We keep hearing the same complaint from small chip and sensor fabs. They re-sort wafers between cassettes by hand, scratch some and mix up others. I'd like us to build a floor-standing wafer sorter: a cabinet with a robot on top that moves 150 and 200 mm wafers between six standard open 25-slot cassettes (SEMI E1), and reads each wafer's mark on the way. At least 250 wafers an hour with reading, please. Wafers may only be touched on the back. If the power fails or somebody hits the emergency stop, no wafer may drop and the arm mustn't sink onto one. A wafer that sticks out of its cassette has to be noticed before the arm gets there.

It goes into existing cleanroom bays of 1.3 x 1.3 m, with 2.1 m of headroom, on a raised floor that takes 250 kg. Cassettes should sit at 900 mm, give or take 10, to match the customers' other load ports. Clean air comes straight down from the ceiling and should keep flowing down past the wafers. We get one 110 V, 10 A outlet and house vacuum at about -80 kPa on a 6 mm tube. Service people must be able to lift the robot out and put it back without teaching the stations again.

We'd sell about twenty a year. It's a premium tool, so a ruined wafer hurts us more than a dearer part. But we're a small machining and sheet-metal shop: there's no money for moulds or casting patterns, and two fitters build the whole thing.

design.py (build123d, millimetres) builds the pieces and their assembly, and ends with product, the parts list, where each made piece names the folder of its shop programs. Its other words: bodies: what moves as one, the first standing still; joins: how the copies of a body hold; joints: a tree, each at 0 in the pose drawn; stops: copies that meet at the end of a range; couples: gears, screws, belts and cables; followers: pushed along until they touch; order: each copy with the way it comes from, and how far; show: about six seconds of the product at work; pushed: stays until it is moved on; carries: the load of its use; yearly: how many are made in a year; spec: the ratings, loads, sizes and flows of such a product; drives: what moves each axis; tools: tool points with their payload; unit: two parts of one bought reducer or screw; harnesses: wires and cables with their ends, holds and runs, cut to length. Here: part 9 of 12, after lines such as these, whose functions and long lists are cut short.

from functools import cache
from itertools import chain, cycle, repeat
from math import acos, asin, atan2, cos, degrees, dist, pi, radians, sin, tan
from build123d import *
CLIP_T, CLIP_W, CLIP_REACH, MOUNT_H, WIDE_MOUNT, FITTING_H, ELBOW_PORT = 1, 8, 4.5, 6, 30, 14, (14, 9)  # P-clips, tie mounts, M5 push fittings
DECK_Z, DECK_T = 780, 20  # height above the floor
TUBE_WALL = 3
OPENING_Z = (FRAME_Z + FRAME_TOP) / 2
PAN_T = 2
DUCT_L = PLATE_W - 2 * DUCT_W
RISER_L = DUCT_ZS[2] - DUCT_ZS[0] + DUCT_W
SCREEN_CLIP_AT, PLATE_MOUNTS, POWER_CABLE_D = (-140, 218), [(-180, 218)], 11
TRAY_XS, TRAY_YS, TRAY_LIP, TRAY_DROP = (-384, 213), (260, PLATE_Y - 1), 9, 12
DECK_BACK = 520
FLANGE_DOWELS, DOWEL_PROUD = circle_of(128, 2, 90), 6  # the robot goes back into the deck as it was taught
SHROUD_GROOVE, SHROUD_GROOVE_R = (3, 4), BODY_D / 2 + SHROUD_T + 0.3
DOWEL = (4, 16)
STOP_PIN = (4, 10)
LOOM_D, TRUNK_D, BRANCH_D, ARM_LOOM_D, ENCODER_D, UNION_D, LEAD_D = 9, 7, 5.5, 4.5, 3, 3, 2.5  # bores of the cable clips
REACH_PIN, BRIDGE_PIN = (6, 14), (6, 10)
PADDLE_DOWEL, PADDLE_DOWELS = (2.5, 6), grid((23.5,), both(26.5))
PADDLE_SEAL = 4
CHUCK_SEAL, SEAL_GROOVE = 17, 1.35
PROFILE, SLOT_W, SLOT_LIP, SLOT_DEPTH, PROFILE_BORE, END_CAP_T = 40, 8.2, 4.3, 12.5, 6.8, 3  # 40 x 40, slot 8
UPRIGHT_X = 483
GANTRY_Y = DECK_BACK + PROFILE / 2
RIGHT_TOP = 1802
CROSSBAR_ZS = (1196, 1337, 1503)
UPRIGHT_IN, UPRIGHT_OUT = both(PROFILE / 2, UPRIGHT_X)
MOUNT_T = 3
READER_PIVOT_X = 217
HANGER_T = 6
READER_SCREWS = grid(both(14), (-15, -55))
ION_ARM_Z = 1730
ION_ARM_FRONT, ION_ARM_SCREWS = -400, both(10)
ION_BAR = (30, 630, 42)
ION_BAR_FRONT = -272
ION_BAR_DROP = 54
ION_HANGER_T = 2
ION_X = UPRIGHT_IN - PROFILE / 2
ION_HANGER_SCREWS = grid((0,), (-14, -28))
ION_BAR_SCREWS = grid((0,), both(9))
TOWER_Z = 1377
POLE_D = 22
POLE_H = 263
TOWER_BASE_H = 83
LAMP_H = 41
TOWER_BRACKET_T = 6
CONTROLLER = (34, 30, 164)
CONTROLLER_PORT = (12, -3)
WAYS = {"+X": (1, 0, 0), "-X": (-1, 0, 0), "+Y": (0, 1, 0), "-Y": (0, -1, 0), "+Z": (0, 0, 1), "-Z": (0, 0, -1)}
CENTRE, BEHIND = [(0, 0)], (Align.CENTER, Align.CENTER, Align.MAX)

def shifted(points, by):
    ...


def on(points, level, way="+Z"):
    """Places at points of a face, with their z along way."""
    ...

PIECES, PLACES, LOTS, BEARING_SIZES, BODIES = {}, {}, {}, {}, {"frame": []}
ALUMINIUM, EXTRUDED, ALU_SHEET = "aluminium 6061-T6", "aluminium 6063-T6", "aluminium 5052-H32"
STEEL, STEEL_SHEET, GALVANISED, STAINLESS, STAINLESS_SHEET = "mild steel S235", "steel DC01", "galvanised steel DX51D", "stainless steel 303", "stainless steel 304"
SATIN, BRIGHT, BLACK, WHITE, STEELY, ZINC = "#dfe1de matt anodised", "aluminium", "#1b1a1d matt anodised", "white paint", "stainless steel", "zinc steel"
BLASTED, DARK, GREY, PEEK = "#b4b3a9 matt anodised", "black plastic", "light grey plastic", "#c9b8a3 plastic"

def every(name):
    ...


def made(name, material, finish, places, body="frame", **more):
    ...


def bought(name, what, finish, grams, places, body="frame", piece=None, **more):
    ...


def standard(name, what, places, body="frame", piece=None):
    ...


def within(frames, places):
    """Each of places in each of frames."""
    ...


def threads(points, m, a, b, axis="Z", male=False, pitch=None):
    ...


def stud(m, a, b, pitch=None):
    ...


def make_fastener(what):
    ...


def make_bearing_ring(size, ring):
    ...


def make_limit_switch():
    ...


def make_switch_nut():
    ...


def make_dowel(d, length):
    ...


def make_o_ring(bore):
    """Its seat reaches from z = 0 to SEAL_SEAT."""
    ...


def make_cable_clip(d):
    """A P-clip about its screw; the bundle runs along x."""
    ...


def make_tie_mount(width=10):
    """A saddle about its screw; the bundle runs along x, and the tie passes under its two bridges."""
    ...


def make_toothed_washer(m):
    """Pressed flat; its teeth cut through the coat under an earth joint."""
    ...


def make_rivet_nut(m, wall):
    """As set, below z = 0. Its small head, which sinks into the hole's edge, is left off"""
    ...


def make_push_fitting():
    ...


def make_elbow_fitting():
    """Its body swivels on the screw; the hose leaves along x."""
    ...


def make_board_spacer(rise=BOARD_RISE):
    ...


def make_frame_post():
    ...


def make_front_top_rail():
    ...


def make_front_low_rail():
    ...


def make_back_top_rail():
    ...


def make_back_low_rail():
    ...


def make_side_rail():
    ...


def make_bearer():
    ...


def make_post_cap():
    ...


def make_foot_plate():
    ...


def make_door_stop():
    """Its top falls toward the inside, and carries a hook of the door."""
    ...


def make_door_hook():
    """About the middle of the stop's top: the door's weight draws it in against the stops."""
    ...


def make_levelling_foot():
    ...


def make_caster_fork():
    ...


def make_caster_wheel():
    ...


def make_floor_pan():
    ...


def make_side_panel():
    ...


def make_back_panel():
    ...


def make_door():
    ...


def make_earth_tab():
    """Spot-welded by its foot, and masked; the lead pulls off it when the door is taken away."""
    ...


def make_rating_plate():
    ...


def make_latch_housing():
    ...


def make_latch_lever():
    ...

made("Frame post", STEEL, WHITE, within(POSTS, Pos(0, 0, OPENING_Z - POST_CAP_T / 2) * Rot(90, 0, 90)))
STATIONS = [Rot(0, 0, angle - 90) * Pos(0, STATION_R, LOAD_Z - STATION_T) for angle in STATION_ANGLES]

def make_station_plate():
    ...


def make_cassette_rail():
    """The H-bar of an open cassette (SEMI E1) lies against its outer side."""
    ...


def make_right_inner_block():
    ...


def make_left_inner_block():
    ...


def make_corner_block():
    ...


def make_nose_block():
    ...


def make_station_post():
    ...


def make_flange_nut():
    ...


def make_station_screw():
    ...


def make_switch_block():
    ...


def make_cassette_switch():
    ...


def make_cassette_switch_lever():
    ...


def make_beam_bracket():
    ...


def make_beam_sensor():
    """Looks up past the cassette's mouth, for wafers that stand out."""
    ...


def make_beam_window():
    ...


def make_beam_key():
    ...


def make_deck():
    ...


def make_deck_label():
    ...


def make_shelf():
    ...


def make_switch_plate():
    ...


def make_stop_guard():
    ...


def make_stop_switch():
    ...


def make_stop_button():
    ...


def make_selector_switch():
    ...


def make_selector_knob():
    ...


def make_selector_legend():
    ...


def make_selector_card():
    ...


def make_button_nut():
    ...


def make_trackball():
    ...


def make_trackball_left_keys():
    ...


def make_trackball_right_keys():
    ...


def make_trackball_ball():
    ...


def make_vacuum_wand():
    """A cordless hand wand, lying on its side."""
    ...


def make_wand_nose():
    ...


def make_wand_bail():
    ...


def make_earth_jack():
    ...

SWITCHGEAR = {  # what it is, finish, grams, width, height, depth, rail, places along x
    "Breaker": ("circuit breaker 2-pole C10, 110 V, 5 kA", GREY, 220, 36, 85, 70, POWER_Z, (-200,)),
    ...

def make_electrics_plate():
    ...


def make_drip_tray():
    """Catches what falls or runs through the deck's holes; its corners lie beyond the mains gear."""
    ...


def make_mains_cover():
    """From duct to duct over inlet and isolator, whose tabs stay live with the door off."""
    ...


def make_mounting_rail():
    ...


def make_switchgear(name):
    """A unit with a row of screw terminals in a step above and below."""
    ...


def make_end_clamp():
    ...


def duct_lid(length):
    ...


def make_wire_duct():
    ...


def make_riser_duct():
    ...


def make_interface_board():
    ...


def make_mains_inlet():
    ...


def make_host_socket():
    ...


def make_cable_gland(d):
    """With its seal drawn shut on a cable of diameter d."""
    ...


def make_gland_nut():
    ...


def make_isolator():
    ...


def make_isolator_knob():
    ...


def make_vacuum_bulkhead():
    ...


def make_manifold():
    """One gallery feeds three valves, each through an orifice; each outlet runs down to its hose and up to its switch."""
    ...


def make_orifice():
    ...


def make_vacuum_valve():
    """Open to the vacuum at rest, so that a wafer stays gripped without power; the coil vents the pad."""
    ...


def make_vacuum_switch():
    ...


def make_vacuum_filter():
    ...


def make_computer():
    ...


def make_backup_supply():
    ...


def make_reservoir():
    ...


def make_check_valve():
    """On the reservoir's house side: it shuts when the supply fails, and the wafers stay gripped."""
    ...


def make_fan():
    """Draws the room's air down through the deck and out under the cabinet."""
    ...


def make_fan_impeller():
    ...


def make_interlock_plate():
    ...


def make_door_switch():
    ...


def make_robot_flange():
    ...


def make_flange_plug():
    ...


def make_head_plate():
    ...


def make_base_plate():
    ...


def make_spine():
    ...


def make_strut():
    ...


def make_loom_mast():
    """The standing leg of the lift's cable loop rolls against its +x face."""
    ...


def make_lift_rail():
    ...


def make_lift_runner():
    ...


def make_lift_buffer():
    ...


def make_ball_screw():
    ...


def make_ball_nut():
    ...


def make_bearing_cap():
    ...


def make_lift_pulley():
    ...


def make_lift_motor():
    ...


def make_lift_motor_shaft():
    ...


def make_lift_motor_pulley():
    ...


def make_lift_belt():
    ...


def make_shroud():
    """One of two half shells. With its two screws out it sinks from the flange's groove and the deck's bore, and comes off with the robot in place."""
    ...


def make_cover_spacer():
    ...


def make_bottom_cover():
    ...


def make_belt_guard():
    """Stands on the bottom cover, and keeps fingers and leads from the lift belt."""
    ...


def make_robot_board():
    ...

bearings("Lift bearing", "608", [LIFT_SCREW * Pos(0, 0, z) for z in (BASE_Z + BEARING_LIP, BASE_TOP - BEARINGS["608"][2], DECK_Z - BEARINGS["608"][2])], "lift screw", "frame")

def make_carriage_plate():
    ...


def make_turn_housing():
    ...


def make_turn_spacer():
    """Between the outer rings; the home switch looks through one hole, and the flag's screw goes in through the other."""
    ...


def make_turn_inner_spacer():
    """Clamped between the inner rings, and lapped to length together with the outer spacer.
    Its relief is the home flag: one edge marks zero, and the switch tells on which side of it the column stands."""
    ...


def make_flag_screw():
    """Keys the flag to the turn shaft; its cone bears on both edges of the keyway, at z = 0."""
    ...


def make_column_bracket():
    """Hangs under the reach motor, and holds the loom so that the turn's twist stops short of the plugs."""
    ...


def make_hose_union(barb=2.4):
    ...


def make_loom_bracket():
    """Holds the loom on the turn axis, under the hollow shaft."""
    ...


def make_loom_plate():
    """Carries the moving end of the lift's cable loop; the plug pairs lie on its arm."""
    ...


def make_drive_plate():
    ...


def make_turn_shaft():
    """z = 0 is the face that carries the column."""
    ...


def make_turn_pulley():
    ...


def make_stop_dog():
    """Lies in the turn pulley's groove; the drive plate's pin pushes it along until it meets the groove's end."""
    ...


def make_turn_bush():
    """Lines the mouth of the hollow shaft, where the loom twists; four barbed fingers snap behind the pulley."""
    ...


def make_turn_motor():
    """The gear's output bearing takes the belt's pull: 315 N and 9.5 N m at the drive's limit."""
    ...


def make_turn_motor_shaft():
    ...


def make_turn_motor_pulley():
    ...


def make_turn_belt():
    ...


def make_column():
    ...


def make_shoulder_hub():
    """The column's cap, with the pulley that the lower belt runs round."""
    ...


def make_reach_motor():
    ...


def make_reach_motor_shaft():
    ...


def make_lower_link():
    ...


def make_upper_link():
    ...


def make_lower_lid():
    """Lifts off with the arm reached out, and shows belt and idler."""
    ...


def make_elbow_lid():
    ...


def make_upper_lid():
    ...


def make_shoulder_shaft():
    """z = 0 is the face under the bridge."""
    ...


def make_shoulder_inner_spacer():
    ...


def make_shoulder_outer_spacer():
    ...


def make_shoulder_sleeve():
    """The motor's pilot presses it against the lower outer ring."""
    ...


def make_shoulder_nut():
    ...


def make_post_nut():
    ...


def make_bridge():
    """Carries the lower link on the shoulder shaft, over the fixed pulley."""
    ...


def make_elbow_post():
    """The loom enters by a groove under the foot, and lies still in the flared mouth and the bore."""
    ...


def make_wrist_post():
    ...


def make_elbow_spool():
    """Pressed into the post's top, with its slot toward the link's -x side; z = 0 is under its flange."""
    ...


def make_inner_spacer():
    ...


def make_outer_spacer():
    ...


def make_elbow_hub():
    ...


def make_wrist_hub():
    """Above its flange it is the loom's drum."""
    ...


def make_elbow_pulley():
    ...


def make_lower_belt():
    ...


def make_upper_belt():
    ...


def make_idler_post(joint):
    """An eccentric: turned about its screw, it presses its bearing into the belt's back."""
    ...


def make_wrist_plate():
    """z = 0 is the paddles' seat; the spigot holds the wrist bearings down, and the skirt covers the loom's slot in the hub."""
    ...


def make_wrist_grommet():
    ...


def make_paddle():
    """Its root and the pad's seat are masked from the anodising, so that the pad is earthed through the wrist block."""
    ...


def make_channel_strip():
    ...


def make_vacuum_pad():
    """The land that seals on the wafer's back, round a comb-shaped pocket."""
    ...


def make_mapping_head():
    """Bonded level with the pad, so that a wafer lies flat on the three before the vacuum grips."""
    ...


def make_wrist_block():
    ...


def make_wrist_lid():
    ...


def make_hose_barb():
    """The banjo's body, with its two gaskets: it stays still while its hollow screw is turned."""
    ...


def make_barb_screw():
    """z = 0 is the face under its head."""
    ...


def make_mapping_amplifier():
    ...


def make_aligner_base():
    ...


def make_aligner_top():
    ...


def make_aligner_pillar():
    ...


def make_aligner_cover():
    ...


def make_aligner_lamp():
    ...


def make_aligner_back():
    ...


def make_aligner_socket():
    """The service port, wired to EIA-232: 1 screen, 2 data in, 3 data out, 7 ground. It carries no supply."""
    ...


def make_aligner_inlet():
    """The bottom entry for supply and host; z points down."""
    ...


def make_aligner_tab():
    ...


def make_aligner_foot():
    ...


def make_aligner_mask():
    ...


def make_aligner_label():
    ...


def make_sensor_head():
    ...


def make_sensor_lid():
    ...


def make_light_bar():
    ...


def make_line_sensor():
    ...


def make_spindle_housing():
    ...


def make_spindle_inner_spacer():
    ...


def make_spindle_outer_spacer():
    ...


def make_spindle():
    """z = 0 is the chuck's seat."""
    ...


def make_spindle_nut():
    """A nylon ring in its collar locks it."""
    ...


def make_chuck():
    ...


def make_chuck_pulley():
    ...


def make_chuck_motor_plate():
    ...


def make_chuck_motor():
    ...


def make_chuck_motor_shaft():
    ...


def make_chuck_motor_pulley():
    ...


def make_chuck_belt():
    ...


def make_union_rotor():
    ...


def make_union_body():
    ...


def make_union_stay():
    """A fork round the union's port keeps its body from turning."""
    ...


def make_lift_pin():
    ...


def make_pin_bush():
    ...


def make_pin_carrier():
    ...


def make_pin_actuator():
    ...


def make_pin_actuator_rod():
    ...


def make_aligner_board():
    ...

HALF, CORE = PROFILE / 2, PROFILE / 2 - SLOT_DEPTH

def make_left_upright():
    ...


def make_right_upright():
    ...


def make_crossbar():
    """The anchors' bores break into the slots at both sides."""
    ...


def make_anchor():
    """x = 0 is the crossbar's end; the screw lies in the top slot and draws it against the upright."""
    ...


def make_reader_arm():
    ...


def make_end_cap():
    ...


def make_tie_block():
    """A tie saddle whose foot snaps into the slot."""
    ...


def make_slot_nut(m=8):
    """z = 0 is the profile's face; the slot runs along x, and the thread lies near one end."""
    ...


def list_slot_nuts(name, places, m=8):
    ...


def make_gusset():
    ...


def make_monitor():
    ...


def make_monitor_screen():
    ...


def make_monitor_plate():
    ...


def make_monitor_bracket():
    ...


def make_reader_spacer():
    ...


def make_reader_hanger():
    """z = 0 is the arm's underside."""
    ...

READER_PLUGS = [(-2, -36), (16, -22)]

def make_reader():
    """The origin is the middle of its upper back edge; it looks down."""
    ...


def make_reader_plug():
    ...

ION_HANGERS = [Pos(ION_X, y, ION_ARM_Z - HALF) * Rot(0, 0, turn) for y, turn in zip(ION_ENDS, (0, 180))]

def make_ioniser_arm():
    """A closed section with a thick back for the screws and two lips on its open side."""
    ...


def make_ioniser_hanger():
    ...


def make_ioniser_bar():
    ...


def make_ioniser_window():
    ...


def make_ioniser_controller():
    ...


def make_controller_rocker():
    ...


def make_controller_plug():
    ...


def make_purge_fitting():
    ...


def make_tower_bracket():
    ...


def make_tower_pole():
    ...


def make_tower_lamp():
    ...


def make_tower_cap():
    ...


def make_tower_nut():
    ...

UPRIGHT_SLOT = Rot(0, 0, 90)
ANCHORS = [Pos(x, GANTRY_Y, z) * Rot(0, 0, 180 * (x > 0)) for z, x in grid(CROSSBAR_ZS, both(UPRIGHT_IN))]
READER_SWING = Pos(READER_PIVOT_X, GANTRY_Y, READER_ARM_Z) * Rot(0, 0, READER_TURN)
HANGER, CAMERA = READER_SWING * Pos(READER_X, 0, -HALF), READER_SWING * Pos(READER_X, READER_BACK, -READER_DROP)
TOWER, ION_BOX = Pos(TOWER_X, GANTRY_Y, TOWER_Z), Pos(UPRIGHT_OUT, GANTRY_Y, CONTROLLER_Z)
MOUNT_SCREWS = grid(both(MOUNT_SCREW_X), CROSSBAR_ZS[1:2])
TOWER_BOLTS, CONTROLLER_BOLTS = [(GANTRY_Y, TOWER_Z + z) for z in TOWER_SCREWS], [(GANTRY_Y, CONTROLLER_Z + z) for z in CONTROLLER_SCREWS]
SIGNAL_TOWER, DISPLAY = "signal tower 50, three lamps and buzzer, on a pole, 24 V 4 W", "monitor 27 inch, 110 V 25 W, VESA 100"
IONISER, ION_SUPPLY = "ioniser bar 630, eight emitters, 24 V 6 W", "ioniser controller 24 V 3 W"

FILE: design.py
standard("Monitor tilt nut", "ISO4032 M6", within(PLACES["Monitor tilt screw"], on(CENTRE, -2 * MOUNT_T, "-Z")))
standard("Monitor bracket screw", "ISO7380 M8x12", on(MOUNT_SCREWS, DECK_BACK - MOUNT_T, "-Y"))
list_slot_nuts("Monitor slot nut", on(MOUNT_SCREWS, DECK_BACK, "-Y"))
made("Reader arm", EXTRUDED, SATIN, READER_SWING)
made("Reader spacer", ALUMINIUM, SATIN, READER_SWING * Pos(0, 0, HALF))
standard("Reader arm screw", "ISO4762 M8x55", within(READER_SWING, on(CENTRE, -CORE, "-Z")))
list_slot_nuts("Reader arm slot nut", on([(READER_PIVOT_X, GANTRY_Y)], CROSSBAR_ZS[0] - HALF, "-Z"))
made("Reader hanger", ALUMINIUM, BLACK, HANGER)
standard("Reader hanger screw", "ISO7380 M8x16", within(HANGER, on(CENTRE, -HANGER_T, "-Z")))
list_slot_nuts("Reader slot nut", within(HANGER, on(CENTRE, 0, "-Z")))
bought("Reader", "wafer ID reader with lighting, 24 V 8 W", "black paint", 380, CAMERA, threads=threads(READER_SCREWS, 4, 0, -8, "Y") + threads(READER_PLUGS, 12, 0, -8, pitch=1))
standard("Reader screw", "ISO4762 M4x12", within(CAMERA, on(READER_SCREWS, HANGER_T, "+Y")), piece="Cap screw M4x12")
bought("Reader plug", "round plug M12, screened", STEELY, 25, within(CAMERA, on(READER_PLUGS, 0)), threads=stud(12, 0, -7, 1))
made("Ioniser arm", EXTRUDED, "#a2a3a0 paint", Pos(ION_X, GANTRY_Y, ION_ARM_Z))
standard("Ioniser arm screw", "ISO4762 M8x40", on([(GANTRY_Y, ION_ARM_Z + z) for z in ION_ARM_SCREWS], UPRIGHT_X + CORE, "+X"))
made("Ioniser hanger", ALU_SHEET, SATIN, ION_HANGERS)
standard("Ioniser hanger screw", "ISO7380 M4x8", within(ION_HANGERS, on(ION_HANGER_SCREWS, -ION_HANGER_T, "-Z")))
bought("Ioniser bar", IONISER, "#dedcd8 plastic", 750, Pos(ION_X, ION_BAR_FRONT, ION_ARM_Z - ION_BAR_DROP),
       threads=threads(ION_BAR_SCREWS, 5, 0, 10, "Y") + threads(ION_BAR_SCREWS, 5, ION_BAR[1], ION_BAR[1] - 10, "Y"))
bought("Ioniser window", IONISER, "#3a2c3c plastic", 1, PLACES["Ioniser bar"])
standard("Ioniser bar screw", "ISO7380 M5x10", within(ION_HANGERS, on(shifted(ION_BAR_SCREWS, (0, HALF - ION_BAR_DROP)), -ION_HANGER_T, "-Y")))
bought("Ioniser controller", ION_SUPPLY, "#a09c90 paint", 220, ION_BOX,
       threads=threads([CONTROLLER_PORT], 12, CONTROLLER[2], CONTROLLER[2] - 8, pitch=1) + threads([CONTROLLER_PORT], 10, 0, 9, pitch=1))
bought("Controller rocker", ION_SUPPLY, DARK, 2, ION_BOX)
standard("Controller screw", "ISO4762 M4x45", on(CONTROLLER_BOLTS, UPRIGHT_OUT + CONTROLLER[0], "+X"))
list_slot_nuts("Controller slot nut", within(on(CONTROLLER_BOLTS, UPRIGHT_OUT, "+X"), UPRIGHT_SLOT), 4)
bought("Controller plug", "round plug M12, moulded", DARK, 15, ION_BOX * Pos(*CONTROLLER_PORT, CONTROLLER[2]), threads=stud(12, 0, -7, 1))
bought("Purge fitting", "air coupling M10 x 1, capped", "brass", 35, within(ION_BOX, on([CONTROLLER_PORT], 0, "-Z")), threads=stud(10, 0, -8, 1))
made("Tower bracket", STEEL, ZINC, Pos(UPRIGHT_OUT, GANTRY_Y, TOWER_Z))
standard("Tower bracket screw", "ISO7380 M8x16", on(TOWER_BOLTS, UPRIGHT_OUT + TOWER_BRACKET_T, "+X"))
list_slot_nuts("Tower slot nut", within(on(TOWER_BOLTS, UPRIGHT_OUT, "+X"), UPRIGHT_SLOT))
bought("Tower pole", SIGNAL_TOWER, "#dcdcda plastic", 220, TOWER, threads=stud(POLE_D, 16, -20, 1))
for tier, (colour, tint) in enumerate((("Green", "#0f9a5c"), ("Amber", "#e88a10"), ("Red", "#c4101e"))):
    bought(colour + " tower lamp", SIGNAL_TOWER, tint + " plastic", 40, TOWER * Pos(0, 0, POLE_H + TOWER_BASE_H + tier * LAMP_H))
bought("Tower cap", SIGNAL_TOWER, "#dcdcda plastic", 30, TOWER * Pos(0, 0, POLE_H + TOWER_BASE_H + 3 * LAMP_H))
bought("Tower nut", "pole nut M22 x 1", ZINC, 25, within(TOWER, on(CENTRE, 0) + on(CENTRE, -TOWER_BRACKET_T, "-Z")), threads=threads(CENTRE, POLE_D, 0, 11, pitch=1))


# ================================================================ assembly
def placed(name, piece):
    return [place * piece for place in PLACES[name]]


def fasteners(name):
    return placed(name, make_fastener(PIECES[name]["bought"]))


def rings(name):
    unit, side = name.rsplit(" ", 1)
    return placed(name, make_bearing_ring(BEARING_SIZES[unit], side))


if __name__ == "__main__":
    assembly = Compound(children=[
        *placed("Frame post", make_frame_post()),  # Frame post
        *placed("Front top rail", make_front_top_rail()),  # Front top rail
        *placed("Front low rail", make_front_low_rail()),  # Front low rail
        *placed("Back top rail", make_back_top_rail()),  # Back top rail
        *placed("Back low rail", make_back_low_rail()),  # Back low rail
        *placed("Side rail", make_side_rail()),  # Side rail
        *placed("Bearer", make_bearer()),  # Bearer
        *placed("Post cap", make_post_cap()),  # Post cap
        *placed("Foot plate", make_foot_plate()),  # Foot plate
        *placed("Door stop", make_door_stop()),  # Door stop
        *placed("Rivet nut M4", make_rivet_nut(4, PAN_T)),  # Rivet nut M4
        *placed("Rivet nut M5", make_rivet_nut(5, TUBE_WALL)),  # Rivet nut M5
        *placed("Rivet nut M6", make_rivet_nut(6, TUBE_WALL)),  # Rivet nut M6
        *placed("Rating plate", make_rating_plate()),  # Rating plate
        *placed("Levelling foot", make_levelling_foot()),  # Levelling foot
        *fasteners("Foot nut"),  # Foot nut
        *placed("Caster fork", make_caster_fork()),  # Caster fork
        *placed("Caster wheel", make_caster_wheel()),  # Caster wheel
        *placed("Floor pan", make_floor_pan()),  # Floor pan
        *placed("Side panel", make_side_panel()),  # Side panel
        *placed("Back panel", make_back_panel()),  # Back panel
        *fasteners("Panel screw"),  # Panel screw
        *placed("Panel tie mount", make_tie_mount(WIDE_MOUNT)),  # Panel tie mount
        *fasteners("Clip screw"),  # Clip screw
        *placed("Door", make_door()),  # Door
        *placed("Door hook", make_door_hook()),  # Door hook
        *placed("Door earth tab", make_earth_tab()),  # Door earth tab
        *placed("Latch housing", make_latch_housing()),  # Latch housing
        *placed("Latch lever", make_latch_lever()),  # Latch lever
        *fasteners("Latch grip screw"),  # Latch grip screw
        *placed("Station plate", make_station_plate()),  # Station plate
        *placed("Station post", make_station_post()),  # Station post
        *placed("Flange nut", make_flange_nut()),  # Flange nut
        *placed("Station screw", make_station_screw()),  # Station screw
        *placed("Cassette rail", make_cassette_rail()),  # Cassette rail
        *fasteners("Cassette rail screw"),  # Cassette rail screw
        *placed("Left inner block", make_left_inner_block()),  # Left inner block
        *placed("Right inner block", make_right_inner_block()),  # Right inner block
        *placed("Corner block", make_corner_block()),  # Corner block
        *placed("Nose block", make_nose_block()),  # Nose block
        *fasteners("Inner block screw"),  # Inner block screw
        *fasteners("Outer block screw"),  # Outer block screw
        *placed("Switch block", make_switch_block()),  # Switch block
        *fasteners("Switch block screw"),  # Switch block screw
        *placed("Cassette switch", make_cassette_switch()),  # Cassette switch
        *placed("Cassette switch lever", make_cassette_switch_lever()),  # Cassette switch lever
        *fasteners("Cassette switch screw"),  # Cassette switch screw
        *placed("Beam bracket", make_beam_bracket()),  # Beam bracket
        *fasteners("Beam bracket screw"),  # Beam bracket screw
        *placed("Beam sensor", make_beam_sensor()),  # Beam sensor
        *placed("Beam window", make_beam_window()),  # Beam window
        *placed("Beam key", make_beam_key()),  # Beam key
        *fasteners("Beam sensor screw"),  # Beam sensor screw
        *placed("Deck", make_deck()),  # Deck
        *fasteners("Deck screw"),  # Deck screw
        *fasteners("Deck blanking screw"),  # Deck blanking screw
        *placed("Deck tie mount", make_tie_mount(WIDE_MOUNT)),  # Deck tie mount
        *placed("Monitor tie mount", make_tie_mount()),  # Monitor tie mount
        *fasteners("Long clip screw"),  # Long clip screw
        *fasteners("Deck earth screw"),  # Deck earth screw
        *placed("Toothed washer M5", make_toothed_washer(5)),  # Toothed washer M5
        *placed("Deck label", make_deck_label()),  # Deck label
        *placed("Shelf", make_shelf()),  # Shelf
        *fasteners("Shelf screw"),  # Shelf screw
        *placed("Switch plate", make_switch_plate()),  # Switch plate
        *fasteners("Switch plate screw"),  # Switch plate screw
        *placed("Stop guard", make_stop_guard()),  # Stop guard
        *placed("Stop switch", make_stop_switch()),  # Stop switch
        *placed("Stop button", make_stop_button()),  # Stop button
        *placed("Selector legend", make_selector_legend()),  # Selector legend
        *placed("Selector card", make_selector_card()),  # Selector card
        *placed("Selector switch", make_selector_switch()),  # Selector switch
        *placed("Selector knob", make_selector_knob()),  # Selector knob
        *placed("Button nut", make_button_nut()),  # Button nut
        *placed("Trackball", make_trackball()),  # Trackball
        *placed("Trackball left keys", make_trackball_left_keys()),  # Trackball left keys
        *placed("Trackball right keys", make_trackball_right_keys()),  # Trackball right keys
        *placed("Trackball ball", make_trackball_ball()),  # Trackball ball
        *placed("Vacuum wand", make_vacuum_wand()),  # Vacuum wand
        *placed("Wand nose", make_wand_nose()),  # Wand nose
        *placed("Wand bail", make_wand_bail()),  # Wand bail
        *placed("Earth jack", make_earth_jack()),  # Earth jack
        *placed("Electrics plate", make_electrics_plate()),  # Electrics plate
        *placed("Mounting rail", make_mounting_rail()),  # Mounting rail
        *fasteners("Button screw M4x10"),  # Button screw M4x10
        *placed("Breaker", make_switchgear("Breaker")),  # Breaker
        *placed("Contactor", make_switchgear("Contactor")),  # Contactor
        *placed("Safety relay", make_switchgear("Safety relay")),  # Safety relay
        *placed("Control supply", make_switchgear("Control supply")),  # Control supply
        *placed("Drive supply", make_switchgear("Drive supply")),  # Drive supply
        *placed("Mains terminals", make_switchgear("Mains terminals")),  # Mains terminals
        *placed("Servo drive", make_switchgear("Servo drive")),  # Servo drive
        *placed("Motion controller", make_switchgear("Motion controller")),  # Motion controller
        *placed("Network switch", make_switchgear("Network switch")),  # Network switch
        *placed("Control terminals", make_switchgear("Control terminals")),  # Control terminals
        *placed("End clamp", make_end_clamp()),  # End clamp
        *placed("Wire duct", make_wire_duct()),  # Wire duct
        *placed("Wire duct lid", duct_lid(DUCT_L)),  # Wire duct lid
        *placed("Riser duct", make_riser_duct()),  # Riser duct
        *placed("Riser duct lid", duct_lid(RISER_L)),  # Riser duct lid
        *fasteners("Wire duct screw"),  # Wire duct screw
        *placed("Mains cover", make_mains_cover()),  # Mains cover
        *placed("Drip tray", make_drip_tray()),  # Drip tray
        *placed("Tray spacer", make_board_spacer(TRAY_DROP)),  # Tray spacer
        *fasteners("Earth stud"),  # Earth stud
        *fasteners("Earth stud nut"),  # Earth stud nut
        *fasteners("Earth ring nut"),  # Earth ring nut
        *fasteners("Frame earth screw"),  # Frame earth screw
        *placed("Plate tie mount", make_tie_mount()),  # Plate tie mount
        *placed("Screen clip", make_cable_clip(POWER_CABLE_D)),  # Screen clip
        *placed("Riser tie mount", make_tie_mount(WIDE_MOUNT)),  # Riser tie mount
        *placed("Cable gland", make_cable_gland(6)),  # Cable gland
        *placed("Wide gland", make_cable_gland(8)),  # Wide gland
        *placed("Gland nut", make_gland_nut()),  # Gland nut
        *placed("Interface board", make_interface_board()),  # Interface board
        *placed("Board spacer", make_board_spacer()),  # Board spacer
        *fasteners("Board screw"),  # Board screw
        *placed("Mains inlet", make_mains_inlet()),  # Mains inlet
        *placed("Host socket", make_host_socket()),  # Host socket
        *placed("Isolator", make_isolator()),  # Isolator
        *placed("Isolator knob", make_isolator_knob()),  # Isolator knob
        *placed("Isolator nut", make_button_nut()),  # Isolator nut
        *placed("Vacuum bulkhead", make_vacuum_bulkhead()),  # Vacuum bulkhead
        *fasteners("Bulkhead nut"),  # Bulkhead nut
        *placed("Manifold", make_manifold()),  # Manifold
        *fasteners("Cap screw M4x35"),  # Cap screw M4x35
        *placed("Orifice", make_orifice()),  # Orifice
        *placed("Vacuum valve", make_vacuum_valve()),  # Vacuum valve
        *fasteners("Valve screw"),  # Valve screw
        *placed("Vacuum switch", make_vacuum_switch()),  # Vacuum switch
        *placed("Manifold fitting", make_elbow_fitting()),  # Manifold fitting
        *placed("Vacuum filter", make_vacuum_filter()),  # Vacuum filter
        *placed("Computer", make_computer()),  # Computer
        *placed("Backup supply", make_backup_supply()),  # Backup supply
        *placed("Reservoir", make_reservoir()),  # Reservoir
        *placed("Check valve", make_check_valve()),  # Check valve
        *placed("Fan", make_fan()),  # Fan
        *placed("Fan impeller", make_fan_impeller()),  # Fan impeller
        *placed("Interlock plate", make_interlock_plate()),  # Interlock plate
        *fasteners("Interlock screw"),  # Interlock screw
        *placed("Door switch", make_door_switch()),  # Door switch
        *fasteners("Door switch nut"),  # Door switch nut
        *placed("Robot flange", make_robot_flange()),  # Robot flange
        *fasteners("Robot flange screw"),  # Robot flange screw
        *placed("Dowel", make_dowel(*DOWEL)),  # Dowel
        *placed("Flange plug", make_flange_plug()),  # Flange plug
        *placed("Head plate", make_head_plate()),  # Head plate
        *fasteners("Cap screw M5x20"),  # Cap screw M5x20
        *placed("Base plate", make_base_plate()),  # Base plate
        *placed("Spine", make_spine()),  # Spine
        *placed("Lift limit switch", make_limit_switch()),  # Lift limit switch
        *placed("Lift switch nut", make_switch_nut()),  # Lift switch nut
        *placed("Strut", make_strut()),  # Strut
        *placed("Spine dowel", make_dowel(*DOWEL)),  # Spine dowel
        *placed("Loom mast", make_loom_mast()),  # Loom mast
        *fasteners("Loom mast screw"),  # Loom mast screw
        *placed("Mast clip", make_cable_clip(LOOM_D)),  # Mast clip
        *placed("Base clip", make_cable_clip(TRUNK_D)),  # Base clip
        *placed("Encoder clip", make_cable_clip(ENCODER_D)),  # Encoder clip
        *placed("Lead clip", make_cable_clip(LEAD_D)),  # Lead clip
        *placed("Base fitting", make_push_fitting()),  # Base fitting
        *fasteners("Tie screw"),  # Tie screw
        *placed("Lift rail", make_lift_rail()),  # Lift rail
        *placed("Lift runner", make_lift_runner()),  # Lift runner
        *placed("Lift buffer", make_lift_buffer()),  # Lift buffer
        *placed("Ball screw", make_ball_screw()),  # Ball screw
        *placed("Ball nut", make_ball_nut()),  # Ball nut
        *fasteners("Ball nut screw"),  # Ball nut screw
        *rings("Lift bearing inner"),  # Lift bearing inner
        *rings("Lift bearing outer"),  # Lift bearing outer
        *placed("Bearing cap", make_bearing_cap()),  # Bearing cap
        *fasteners("Cap screw M3x10"),  # Cap screw M3x10
        *placed("Lift pulley", make_lift_pulley()),  # Lift pulley
        *fasteners("Pulley set screw"),  # Pulley set screw
        *fasteners("Lift pulley nut"),  # Lift pulley nut
        *placed("Lift motor", make_lift_motor()),  # Lift motor
        *placed("Lift motor shaft", make_lift_motor_shaft()),  # Lift motor shaft
        *fasteners("Cap screw M4x16"),  # Cap screw M4x16
        *placed("Lift motor pulley", make_lift_motor_pulley()),  # Lift motor pulley
        *fasteners("Motor set screw"),  # Motor set screw
        *placed("Lift belt", make_lift_belt()),  # Lift belt
        *placed("Shroud", make_shroud()),  # Shroud
        *fasteners("Shroud screw"),  # Shroud screw
        *placed("Cover spacer", make_cover_spacer()),  # Cover spacer
        *placed("Bottom cover", make_bottom_cover()),  # Bottom cover
        *placed("Belt guard", make_belt_guard()),  # Belt guard
        *fasteners("Belt guard screw"),  # Belt guard screw
        *placed("Robot board", make_robot_board()),  # Robot board
        *placed("Carriage plate", make_carriage_plate()),  # Carriage plate
        *fasteners("Carriage screw"),  # Carriage screw
        *placed("Turn housing", make_turn_housing()),  # Turn housing
        *placed("Turn limit switch", make_limit_switch()),  # Turn limit switch
        *placed("Turn switch nut", make_switch_nut()),  # Turn switch nut
        *fasteners("Turn housing screw"),  # Turn housing screw
        *placed("Drive plate", make_drive_plate()),  # Drive plate
        *fasteners("Drive plate screw"),  # Drive plate screw
        *rings("Turn bearing inner"),  # Turn bearing inner
        *rings("Turn bearing outer"),  # Turn bearing outer
        *placed("Turn spacer", make_turn_spacer()),  # Turn spacer
        *placed("Turn inner spacer", make_turn_inner_spacer()),  # Turn inner spacer
        *placed("Loom bracket", make_loom_bracket()),  # Loom bracket
        *fasteners("Loom bracket screw"),  # Loom bracket screw
        *placed("Loom plate", make_loom_plate()),  # Loom plate
        *placed("Trunk clip", make_cable_clip(TRUNK_D)),  # Trunk clip
        *placed("Loop clip", make_cable_clip(LOOM_D)),  # Loop clip
        *placed("Hose union", make_hose_union()),  # Hose union
        *placed("Union clip", make_cable_clip(UNION_D)),  # Union clip
        *placed("Housing clip", make_cable_clip(BRANCH_D)),  # Housing clip
        *placed("Turn shaft", make_turn_shaft()),  # Turn shaft
        *placed("Turn pulley", make_turn_pulley()),  # Turn pulley
        *fasteners("Cap screw M3x12"),  # Cap screw M3x12
        *placed("Stop dog", make_stop_dog()),  # Stop dog
        *placed("Turn stop pin", make_dowel(*STOP_PIN)),  # Turn stop pin
        *placed("Reach stop pin", make_dowel(*REACH_PIN)),  # Reach stop pin
        *placed("Bridge stop pin", make_dowel(*BRIDGE_PIN)),  # Bridge stop pin
        *placed("Turn bush", make_turn_bush()),  # Turn bush
        *placed("Turn motor", make_turn_motor()),  # Turn motor
        *placed("Turn motor shaft", make_turn_motor_shaft()),  # Turn motor shaft
        *placed("Turn motor pulley", make_turn_motor_pulley()),  # Turn motor pulley
        *fasteners("Cap screw M4x12"),  # Cap screw M4x12
        *placed("Turn belt", make_turn_belt()),  # Turn belt
        *placed("Flag screw", make_flag_screw()),  # Flag screw
        *placed("Column", make_column()),  # Column
        *placed("Shoulder hub", make_shoulder_hub()),  # Shoulder hub
        *fasteners("Shoulder hub screw"),  # Shoulder hub screw
        *placed("Reach motor", make_reach_motor()),  # Reach motor
        *placed("Reach motor shaft", make_reach_motor_shaft()),  # Reach motor shaft
        *fasteners("Reach motor screw"),  # Reach motor screw
        *placed("Column bracket", make_column_bracket()),  # Column bracket
        *placed("Column clip", make_cable_clip(TRUNK_D)),  # Column clip
        *placed("Shoulder shaft", make_shoulder_shaft()),  # Shoulder shaft
        *rings("Shoulder bearing inner"),  # Shoulder bearing inner
        *rings("Shoulder bearing outer"),  # Shoulder bearing outer
        *placed("Shoulder inner spacer", make_shoulder_inner_spacer()),  # Shoulder inner spacer
        *placed("Shoulder outer spacer", make_shoulder_outer_spacer()),  # Shoulder outer spacer
        *placed("Shoulder sleeve", make_shoulder_sleeve()),  # Shoulder sleeve
        *placed("Shoulder nut", make_shoulder_nut()),  # Shoulder nut
        *placed("Lower link", make_lower_link()),  # Lower link
        *placed("Bridge", make_bridge()),  # Bridge
        *fasteners("Bridge screw"),  # Bridge screw
        *placed("Lower lid", make_lower_lid()),  # Lower lid
        *placed("Elbow lid", make_elbow_lid()),  # Elbow lid
        *fasteners("Lower lid screw"),  # Lower lid screw
        *placed("Lower belt", make_lower_belt()),  # Lower belt
        *placed("Upper link", make_upper_link()),  # Upper link
        *placed("Upper lid", make_upper_lid()),  # Upper lid
        *fasteners("Upper lid screw"),  # Upper lid screw
        *placed("Upper belt", make_upper_belt()),  # Upper belt
        *placed("Elbow post", make_elbow_post()),  # Elbow post
        *fasteners("Post screw"),  # Post screw
        *placed("Elbow hub", make_elbow_hub()),  # Elbow hub
        *rings("Elbow bearing inner"),  # Elbow bearing inner
        *rings("Elbow bearing outer"),  # Elbow bearing outer
        *placed("Elbow inner spacer", make_inner_spacer()),  # Elbow inner spacer
        *placed("Elbow outer spacer", make_outer_spacer()),  # Elbow outer spacer
        *placed("Elbow post nut", make_post_nut()),  # Elbow post nut
        *placed("Elbow spool", make_elbow_spool()),  # Elbow spool
        *placed("Elbow idler post", make_idler_post("Elbow")),  # Elbow idler post
        *fasteners("Idler screw"),  # Idler screw
        *rings("Elbow idler inner"),  # Elbow idler inner
        *rings("Elbow idler outer"),  # Elbow idler outer
        *placed("Elbow clip", make_cable_clip(ARM_LOOM_D)),  # Elbow clip
        *fasteners("Short clip screw"),  # Short clip screw
        *placed("Wrist post", make_wrist_post()),  # Wrist post
        *placed("Wrist hub", make_wrist_hub()),  # Wrist hub
        *rings("Wrist bearing inner"),  # Wrist bearing inner
        *rings("Wrist bearing outer"),  # Wrist bearing outer
        *placed("Wrist inner spacer", make_inner_spacer()),  # Wrist inner spacer
        *placed("Wrist outer spacer", make_outer_spacer()),  # Wrist outer spacer
        *placed("Wrist post nut", make_post_nut()),  # Wrist post nut
        *placed("Wrist idler post", make_idler_post("Wrist")),  # Wrist idler post
        *rings("Wrist idler inner"),  # Wrist idler inner
        *rings("Wrist idler outer"),  # Wrist idler outer
        *placed("Link union", make_hose_union(1.8)),  # Link union
        *placed("Elbow pulley", make_elbow_pulley()),  # Elbow pulley
        *fasteners("Elbow pulley set screw"),  # Elbow pulley set screw
        *placed("Wrist plate", make_wrist_plate()),  # Wrist plate
        *fasteners("Wrist plate screw"),  # Wrist plate screw
        *placed("Wrist grommet", make_wrist_grommet()),  # Wrist grommet
        *placed("Paddle", make_paddle()),  # Paddle
        *placed("Channel strip", make_channel_strip()),  # Channel strip
        *placed("Vacuum pad", make_vacuum_pad()),  # Vacuum pad
        *placed("Mapping head", make_mapping_head()),  # Mapping head
        *placed("Wrist block", make_wrist_block()),  # Wrist block
        *placed("Paddle seal", make_o_ring(PADDLE_SEAL)),  # Paddle seal
        *fasteners("Paddle screw"),  # Paddle screw
        *placed("Hose barb", make_hose_barb()),  # Hose barb
        *placed("Barb screw", make_barb_screw()),  # Barb screw
        *placed("Paddle dowel", make_dowel(*PADDLE_DOWEL)),  # Paddle dowel
        *fasteners("Hand earth screw"),  # Hand earth screw
        *placed("Mapping amplifier", make_mapping_amplifier()),  # Mapping amplifier
        *fasteners("Amplifier screw"),  # Amplifier screw
        *placed("Wrist lid", make_wrist_lid()),  # Wrist lid
        *fasteners("Lid screw"),  # Lid screw
        *placed("Aligner top", make_aligner_top()),  # Aligner top
        *placed("Aligner base", make_aligner_base()),  # Aligner base
        *placed("Aligner pillar", make_aligner_pillar()),  # Aligner pillar
        *fasteners("Aligner pillar screw"),  # Aligner pillar screw
        *placed("Aligner cover", make_aligner_cover()),  # Aligner cover
        *placed("Aligner lamp", make_aligner_lamp()),  # Aligner lamp
        *placed("Aligner back", make_aligner_back()),  # Aligner back
        *fasteners("Aligner cover screw"),  # Aligner cover screw
        *placed("Aligner socket", make_aligner_socket()),  # Aligner socket
        *fasteners("Aligner socket screw"),  # Aligner socket screw
        *fasteners("Aligner socket nut"),  # Aligner socket nut
        *placed("Aligner inlet", make_aligner_inlet()),  # Aligner inlet
        *fasteners("Aligner earth screw"),  # Aligner earth screw
        *placed("Toothed washer M3", make_toothed_washer(3)),  # Toothed washer M3
        *placed("Aligner tie mount", make_tie_mount()),  # Aligner tie mount
        *placed("Aligner tab", make_aligner_tab()),  # Aligner tab
        *placed("Aligner foot", make_aligner_foot()),  # Aligner foot
        *fasteners("Aligner foot screw"),  # Aligner foot screw
        *placed("Aligner mask", make_aligner_mask()),  # Aligner mask
        *placed("Aligner label", make_aligner_label()),  # Aligner label
        *placed("Sensor head", make_sensor_head()),  # Sensor head
        *fasteners("Sensor head screw"),  # Sensor head screw
        *placed("Sensor lid", make_sensor_lid()),  # Sensor lid
        *placed("Light bar", make_light_bar()),  # Light bar
        *fasteners("Light bar screw"),  # Light bar screw
        *placed("Line sensor", make_line_sensor()),  # Line sensor
        *fasteners("Cap screw M3x8"),  # Cap screw M3x8
        *placed("Spindle housing", make_spindle_housing()),  # Spindle housing
        *rings("Spindle bearing inner"),  # Spindle bearing inner
        *rings("Spindle bearing outer"),  # Spindle bearing outer
        *placed("Spindle inner spacer", make_spindle_inner_spacer()),  # Spindle inner spacer
        *placed("Spindle outer spacer", make_spindle_outer_spacer()),  # Spindle outer spacer
        *placed("Spindle", make_spindle()),  # Spindle
        *placed("Chuck seal", make_o_ring(CHUCK_SEAL)),  # Chuck seal
        *placed("Chuck", make_chuck()),  # Chuck
        *fasteners("Chuck screw"),  # Chuck screw
        *placed("Chuck pulley", make_chuck_pulley()),  # Chuck pulley
        *placed("Spindle nut", make_spindle_nut()),  # Spindle nut
        *placed("Chuck motor plate", make_chuck_motor_plate()),  # Chuck motor plate
        *placed("Pin limit switch", make_limit_switch()),  # Pin limit switch
        *placed("Pin switch nut", make_switch_nut()),  # Pin switch nut
        *placed("Chuck motor", make_chuck_motor()),  # Chuck motor
        *placed("Chuck motor shaft", make_chuck_motor_shaft()),  # Chuck motor shaft
        *placed("Chuck motor pulley", make_chuck_motor_pulley()),  # Chuck motor pulley
        *placed("Chuck belt", make_chuck_belt()),  # Chuck belt
        *placed("Union rotor", make_union_rotor()),  # Union rotor
        *placed("Union body", make_union_body()),  # Union body
        *placed("Union stay", make_union_stay()),  # Union stay
        *fasteners("Union stay screw"),  # Union stay screw
        *placed("Aligner fitting", make_elbow_fitting()),  # Aligner fitting
        *placed("Pin bush", make_pin_bush()),  # Pin bush
        *placed("Lift pin", make_lift_pin()),  # Lift pin
        *placed("Pin carrier", make_pin_carrier()),  # Pin carrier
        *fasteners("Lift pin screw"),  # Lift pin screw
        *placed("Pin actuator", make_pin_actuator()),  # Pin actuator
        *placed("Pin actuator rod", make_pin_actuator_rod()),  # Pin actuator rod
        *fasteners("Pin actuator screw"),  # Pin actuator screw
        *placed("Aligner board", make_aligner_board()),  # Aligner board
        *placed("Left upright", make_left_upright()),  # Left upright
        *placed("Right upright", make_right_upright()),  # Right upright
        *placed("Crossbar", make_crossbar()),  # Crossbar
        *placed("Anchor", make_anchor()),  # Anchor
        *fasteners("Anchor screw"),  # Anchor screw
        *placed("Slot nut M8", make_slot_nut()),  # Slot nut M8
        *fasteners("Upright screw"),  # Upright screw
        *placed("End cap", make_end_cap()),  # End cap
        *placed("Tie block", make_tie_block()),  # Tie block
        *placed("Gusset", make_gusset()),  # Gusset
        *fasteners("Gusset screw"),  # Gusset screw
        *fasteners("Gusset foot screw"),  # Gusset foot screw
        *placed("Monitor", make_monitor()),  # Monitor
        *placed("Monitor screen", make_monitor_screen()),  # Monitor screen
        *placed("Monitor plate", make_monitor_plate()),  # Monitor plate
        *fasteners("Monitor screw"),  # Monitor screw
        *placed("Monitor bracket", make_monitor_bracket()),  # Monitor bracket
        *fasteners("Monitor tilt screw"),  # Monitor tilt screw
        *fasteners("Monitor tilt nut"),  # Monitor tilt nut
        *fasteners("Monitor bracket screw"),  # Monitor bracket screw
        *placed("Reader arm", make_reader_arm()),  # Reader arm
        *placed("Reader spacer", make_reader_spacer()),  # Reader spacer
        *fasteners("Reader arm screw"),  # Reader arm screw
        *placed("Reader hanger", make_reader_hanger()),  # Reader hanger
        *fasteners("Reader hanger screw"),  # Reader hanger screw
        *placed("Reader", make_reader()),  # Reader
        *placed("Reader plug", make_reader_plug()),  # Reader plug
        *placed("Ioniser arm", make_ioniser_arm()),  # Ioniser arm
        *fasteners("Ioniser arm screw"),  # Ioniser arm screw
        *placed("Ioniser hanger", make_ioniser_hanger()),  # Ioniser hanger
        *fasteners("Ioniser hanger screw"),  # Ioniser hanger screw
        *placed("Ioniser bar", make_ioniser_bar()),  # Ioniser bar
        *placed("Ioniser window", make_ioniser_window()),  # Ioniser window
        *fasteners("Ioniser bar screw"),  # Ioniser bar screw
        *placed("Ioniser controller", make_ioniser_controller()),  # Ioniser controller
        *placed("Controller rocker", make_controller_rocker()),  # Controller rocker
        *fasteners("Controller screw"),  # Controller screw
        *placed("Slot nut M4", make_slot_nut(4)),  # Slot nut M4
        *placed("Controller plug", make_controller_plug()),  # Controller plug
        *placed("Purge fitting", make_purge_fitting()),  # Purge fitting
        *placed("Tower bracket", make_tower_bracket()),  # Tower bracket

        *fasteners("Tower bracket screw"),  # Tower bracket screw
        *placed("Tower pole", make_tower_pole()),  # Tower pole
        *placed("Green tower lamp", make_tower_lamp()),  # Green tower lamp
        *placed("Amber tower lamp", make_tower_lamp()),  # Amber tower lamp
        *placed("Red tower lamp", make_tower_lamp()),  # Red tower lamp
        *placed("Tower cap", make_tower_cap()),  # Tower cap
        *placed("Tower nut", make_tower_nut()),  # Tower nut
    ])

# ================================================================ order of assembly
def copies(names, share=(0, 1)):
    """Copies by their names or their lots' names; share (k, n) takes the kth of n equal shares of each lot."""
    found = []
    for name in names.split(", "):
        count = len(LOTS.get(name, ())) // share[1]
        found += every(name)[share[0] * count:(share[0] + 1) * count] if name in LOTS else [name]
    return found


def bought_as(copy):
    return PIECES[copy.rsplit("-", 1)[0]].get("bought", "")


def place_of(copy):
    name, number = copy.rsplit("-", 1)
    return PLACES[name][int(number) - 1]


def point(copy, *at):
    return [round(c, 3) for c in (place_of(copy) * Pos(*at)).position]


def heading(copy, way="+Z"):
    """One of a copy's own axes, in the product's frame."""
    return [round(c, 5) + 0.0 for c in (place_of(copy) * Pos(WAYS[way] if isinstance(way, str) else way)).position - place_of(copy).position]


def put(names, way="+Z", travel=60, share=(0, 1)):
    """One step, from a side of the product."""
    return [{"put": copies(names, share), "from": list(WAYS[way]) if isinstance(way, str) else way, "travel": travel}]


def lead(names, *moves, share=(0, 1)):
    """One step round corners: moves (side, travel), from the place outward."""
    return [{"put": copies(names, share), "path": [[travel * c for c in WAYS[way]] for way, travel in moves]}]


def fit(names, way="+Z", travel=30, share=(0, 1)):
    """Each copy comes along its own axis; those that come the same way share a step."""
    lots = {}
    for copy in copies(names, share):
        lots.setdefault(tuple(heading(copy, way)), []).append(copy)
    return [{"put": lot, "from": list(side), "travel": travel} for side, lot in lots.items()]


def steer(name, *moves):
    """Each copy comes round corners, by moves along its own axes."""
    return [{"put": [copy], "path": [[round(travel * c, 3) for c in heading(copy, way)] for way, travel in moves]} for copy in copies(name)]


def screw(name, share=(0, 1)):
    return fit(name, travel=float(bought_as(copies(name)[0]).rpartition("x")[2]) + 2, share=share)


def stack(names, way="+Z", travel=60, share=(0, 1)):
    """One piece after another, each along its own axis; screws by their length."""
    return [step for name in names.split(", ") for step in
            (screw(name, share) if bought_as(copies(name)[0]).startswith(("ISO4017", "ISO4762", "ISO7380", "ISO10642", "ISO4026")) else fit(name, way, travel, share))]


def bearing(name, number, travel=45):
    return fit(f"{name} inner-{number}, {name} outer-{number}", travel=travel)


def clipped(name, share=(0, 1)):
    return stack(f"{name}, {name} screw", travel=15, share=share)


def looped(belt):
    return [{"put": every(belt), "in_place": "wound"}]  # an endless belt is slipped over its pulleys, and its motor slid back


def group(name, *steps):
    return [{"group": name, "steps": [step for lot in steps for step in lot]}]


def station_order(k):
    lot, name = (k, len(STATIONS)), f"station {k + 1}"
    return group(name,
                 stack("Station plate, Cassette rail, Cassette rail screw, Left inner block, Right inner block, Inner block screw, Corner block, Nose block, Outer block screw", share=lot),
                 stack("Switch block, Switch block screw", "-Z", share=lot), put("Cassette switch, Cassette switch lever", "-Z", share=lot), screw("Cassette switch screw", lot),
                 stack("Beam bracket, Beam bracket screw", "-Z", share=lot), put("Beam sensor, Beam window, Beam key", "-Z", share=lot), screw("Beam sensor screw", lot)) + put("@" + name, travel=120)


def crossbar_order(k, *nuts):
    """It slides down between the uprights, with the anchors' nuts in their slots."""
    lot, name = (k, len(CROSSBAR_ZS)), f"crossbar {k + 1}"
    anchors = (group(f"anchor {n + 1}", stack("Anchor, Anchor screw", share=(n, len(ANCHORS))), fit("Anchor slot nut", "-Z", share=(n, len(ANCHORS)))) + put(f"@anchor {n + 1}") for n in (2 * k, 2 * k + 1))
    return group(name, put("Crossbar", share=lot), *(put(nut, "+X", 540) for nut in nuts), *anchors) + put("@" + name, travel=RIGHT_TOP + PROFILE - CROSSBAR_ZS[k])


def latch_order(k):
    """The pawl is hooked through the door; its grip is set from inside, by the open side."""
    x, _, z = point(f"Latch housing-{k}", 0, 0, 0)
    inward, side = "+Z" if z < OPENING_Z else "-Z", "-X" if x < 0 else "+X"
    return lead(f"Latch housing-{k}, Latch lever-{k}", ("-Y", 11), (inward, 36), ("-Y", 50)) + lead(f"Latch grip screw-{k}", ("+Y", 22), (inward, 120), (side, 200))


def joint_order(joint):
    return [*put(f"{joint} hub"), *bearing(f"{joint} bearing", 1), *stack(f"{joint} inner spacer, {joint} outer spacer"), *bearing(f"{joint} bearing", 2)]


def idler_order(joint):
    return [*put(f"{joint} idler post"), *screw(f"{joint} idler screw"), *bearing(f"{joint} idler", 1)]


FRAME_ORDER = group(
    "frame", put("Front low rail"), put("Bearer", "+Y"), put("Back low rail", "+Y"), put("Frame post"), fit("Side rail", "-Y"),
    put("Front top rail, Back top rail"), put("Post cap"), put("Foot plate", "-Z"), put("Door stop", "-Y")) + put("@frame") + fit("Rail rivet nut, Deck rivet nut")
CABINET_ORDER = [
    *group("electrics", stack("Electrics plate, Plate rivet nut, Mounting rail, Mounting rail screw, Wire duct, Riser duct, Wire duct screw"), clipped("Riser tie mount"), fit(", ".join(SWITCHGEAR), travel=140),
           stack("End clamp, Earth stud, Earth stud washer, Earth stud nut, Earth ring nut, Cable gland, Wide gland, Gland nut", travel=140), clipped("Plate tie mount"), clipped("Screen clip"),
           stack("Interface board spacer, Interface board, Interface board screw, Mains inlet, Host socket, Vacuum bulkhead, Bulkhead nut"), fit("Isolator, Isolator knob", travel=60),
           stack("Isolator nut, Manifold, Manifold screw, Orifice, Vacuum valve, Valve screw"), fit("Vacuum switch, Manifold fitting, Vacuum filter", travel=15)),
    *lead("@electrics", ("-Y", 60), ("+Z", 700)), *lead("Frame earth washer", ("-Y", 200), ("+Z", 700)),
    *lead("Electrics plate screw, Frame earth screw", ("-Y", 200), ("+Z", 700)),
    *put("Foot nut", "-Z"), *put("Levelling foot", "-Z"), *put("Caster fork, Caster wheel", "-Z"),
    *put("Floor pan", "+X", 950), *screw("Pan screw"), *put("Pan rivet nut", travel=650), *put("Computer, Backup supply", travel=650),
    *group("reservoir", stack("Reservoir, Check valve")), *lead("@reservoir", ("+Z", 20), ("-Y", 90), ("+Z", 650)), *screw("Pan unit screw"),
    *put("Fan, Fan impeller", travel=650), *screw("Fan screw"),
    *group("interlock", stack("Interlock plate, Door switch, Door switch nut", travel=70)), *lead("@interlock", ("+Y", 40), ("+Z", 120)),
    *lead("Interlock screw", ("+Y", 20), ("+Z", 60))]
DECK_ORDER = [
    *group("deck", put("Deck"), put("Flange dowel"), clipped("Deck tie mount"), clipped("Monitor tie mount"), stack("Deck earth washer, Deck earth screw, Tray spacer"), put("Drip tray", "-Z"), screw("Tray screw")),
    *put("@deck"), *stack("Deck screw, Deck blanking screw, Deck label, Shelf, Shelf screw"),
    *group("console", stack("Switch plate, Stop guard"), put("Selector legend, Selector card"), put("Stop switch, Stop button", travel=100), put("Selector switch, Selector knob"), fit("Button nut", travel=50)),
    *put("@console"), *screw("Switch plate screw")]
TURRET_ORDER = group(
    "turret", put("Turn housing"), bearing("Turn bearing", 2, 150), stack("Turn spacer, Turn inner spacer", "-Z", 130), bearing("Turn bearing", 1), stack("Drive plate, Drive plate screw, Turn stop pin", "-Z"),
    clipped("Housing clip"),
    group("column", put("Shoulder hub"), put("Reach stop pin"), bearing("Shoulder bearing", 2, 55), stack("Shoulder inner spacer, Shoulder outer spacer", "-Z"), bearing("Shoulder bearing", 1),
          stack("Shoulder shaft, Shoulder nut"), put("Shoulder sleeve", "-Z"),
          put("Reach motor, Reach motor shaft", "-Z"), screw("Reach motor screw"), stack("Column bracket, Column bracket screw", "-Z"), clipped("Column clip"),
          stack("Column, Shoulder hub screw, Turn shaft, Column screw", "-Z", 120)),
    put("@column", travel=180), group("turn pulley", stack("Turn pulley, Stop dog"), put("Turn bush", "-Z")), put("@turn pulley", "-Z"), screw("Turn pulley screw"),
    stack("Flag screw, Turn limit switch, Turn switch nut"))
TURN_DRIVE_ORDER = [  # the turret's screws are tightened before the motor stands in front of them; the belt goes over the free tail of the column's loom, before the bracket
    *group("loom plate", put("Loom plate"), clipped("Trunk clip", (1, 2)), clipped("Loop clip"), fit("Union clip"), put("Hose union", travel=20), screw("Union clip screw")),
    *put("@loom plate", "+Y"), *screw("Loom plate screw"),
    *group("turn drive", put("Turn motor, Turn motor shaft"), stack("Turn motor pulley, Turn motor set screw", "-Z")),
    *put("@turn drive", travel=450), *lead("Turn motor screw", ("-Z", 45), ("+Y", 150)), *looped("Turn belt"),
    *group("loom bracket", put("Loom bracket"), clipped("Trunk clip", (0, 2))), *lead("@loom bracket", ("+Y", 10), ("-X", 150)), *lead("Loom bracket screw", ("+Y", 15), ("-X", 150))]
ROBOT_ORDER = group(
    "robot", put("Base plate"), bearing("Lift bearing", 1), bearing("Lift bearing", 2), stack("Bearing cap, Bearing cap screw, Lift buffer-1, Robot port"),
    group("spine", put("Spine"), fit("Spine dowel")), put("@spine"), stack("Strut, Lower tie screw"), clipped("Lead clip"), clipped("Base clip"), clipped("Encoder clip"),
    put("Lift limit switch", "-Y"), fit("Lift switch nut", travel=40), stack("Lift rail, Lift rail screw", "+Y"), put("Lift runner", travel=430),
    group("carriage", put("Carriage plate"), put("Housing dowel", "+Y")), lead("@carriage", ("+Y", 10), ("+Z", 480)), lead("Carriage screw", ("+Y", 25), ("+Z", 450)),
    TURRET_ORDER, lead("@turret", ("+Y", DOWEL_PROUD + 1), ("+Z", 450)), fit("Turn housing screw", travel=150), TURN_DRIVE_ORDER,
    put("Ball screw, Ball nut", travel=530), screw("Ball nut screw"),
    group("lift drive", put("Lift motor, Lift motor shaft"), stack("Lift motor pulley, Lift motor set screw", "-Z")), put("@lift drive", travel=560), screw("Lift motor screw"),
    group("mast", put("Loom mast"), clipped("Mast clip")), put("@mast", travel=550), screw("Loom mast screw"),
    put("Lift pulley", "-Z"), fit("Lift pulley nut"), screw("Lift pulley set screw"), looped("Lift belt"),
    stack("Head plate, Upper tie screw", travel=80), bearing("Lift bearing", 3), fit("Lift buffer-2"), stack("Robot flange, Head plate screw, Flange plug"),
    stack("Robot board spacer, Robot board, Robot board screw"), put("Cover spacer", "-Z"),
    group("lower link", stack("Lower link, Elbow post, Elbow post screw"), idler_order("Elbow"), clipped("Elbow clip"),
          fit("Link union clip"), lead("Link union", ("+Y", 14), ("+Z", 40)), screw("Link union clip screw")), put("@lower link"),
    put("Lower belt"), group("bridge", put("Bridge"), put("Bridge stop pin")), put("@bridge"), screw("Bridge screw"), joint_order("Elbow"), stack("Lower lid, Elbow lid, Lower lid screw"),
    group("upper link", stack("Upper link, Wrist post, Wrist post screw"), idler_order("Wrist")), put("@upper link"),
    stack("Upper link screw, Elbow pulley, Elbow post nut"), lead("Elbow pulley set screw", ("+Y", 15), ("+Z", 50)), put("Upper belt"), put("Elbow spool"), joint_order("Wrist"),
    stack("Wrist post nut, Upper lid, Upper lid screw"), group("wrist plate", put("Wrist plate"), put("Paddle dowel")), put("@wrist plate"), stack("Wrist plate screw, Wrist grommet"),
    *(group(f"paddle {k + 1}", stack("Paddle, Vacuum pad, Mapping head", share=(k, 2)), put("Channel strip", "-Z", share=(k, 2))) + put(f"@paddle {k + 1}") for k in range(2)),
    stack("Paddle seal, Wrist block, Paddle screw"), put("Hose barb, Barb screw", share=(0, 2)), put("Hose barb, Barb screw", share=(1, 2)),
    stack("Hand earth washer, Hand earth screw, Mapping amplifier, Amplifier screw, Wrist lid, Wrist lid screw"),
    group("bottom cover", stack("Bottom cover, Belt guard, Belt guard screw")), put("@bottom cover", "-Z"), screw("Bottom cover screw"),
    steer("Shroud", ("-Z", DECK_T + SHROUD_GROOVE[1]), ("+X", 130)), screw("Shroud screw")) + put("@robot", travel=600) + screw("Robot flange screw")
ALIGNER_ORDER = put("Aligner foot") + group(
    "prealigner", put("Spindle housing"), bearing("Spindle bearing", 1), stack("Spindle inner spacer, Spindle outer spacer"), bearing("Spindle bearing", 2),
    stack("Aligner top, Spindle housing screw, Aligner tie mount, Aligner tie mount screw, Pin bush, Aligner mask, Aligner label, Spindle, Chuck seal, Chuck, Chuck screw, Lift pin"), stack("Pin carrier, Lift pin screw", "-Z"),
    stack("Sensor head, Sensor head screw, Light bar, Light bar screw, Sensor lid, Sensor lid screw, Line sensor, Line sensor screw"), put("Pin actuator, Pin actuator rod", "-Z"),
    group("chuck drive", put("Chuck motor, Chuck motor shaft"), stack("Chuck motor plate, Chuck motor screw", "-Z"), stack("Chuck motor pulley, Chuck motor set screw")),
    put("@chuck drive", "-Z"), screw("Chuck motor plate screw"), stack("Pin limit switch, Pin switch nut"), put("Chuck pulley", "-Z"), fit("Spindle nut"), screw("Chuck pulley set screw"),
    looped("Chuck belt"), put("Union rotor, Union body", "-Z"), put("Aligner pillar", "-Z"),
    group("prealigner base", stack("Aligner base, Aligner board spacer, Aligner board, Aligner board screw, Union stay, Union stay screw, Aligner fitting, Aligner port, Aligner inlet, Aligner earth washer, Aligner earth screw"), stack("Aligner tab, Aligner tab screw", "-Z")),
    put("@prealigner base", "-Z"), screw("Aligner pillar screw"), screw("Pin actuator screw"),
    fit("Aligner cover", "-Y", 170), stack("Aligner lamp, Aligner socket"), steer("Aligner socket nut", ("+Z", 22), ("+X", 110)), screw("Aligner socket screw"),
    fit("Aligner back", "+Y"), screw("Aligner cover screw")) + put("@prealigner") + screw("Aligner foot screw")
STATION_ORDER = [*put("Flange nut"), *put("Station post"), *(step for k in range(len(STATIONS)) for step in station_order(k)), *put("Station screw")]
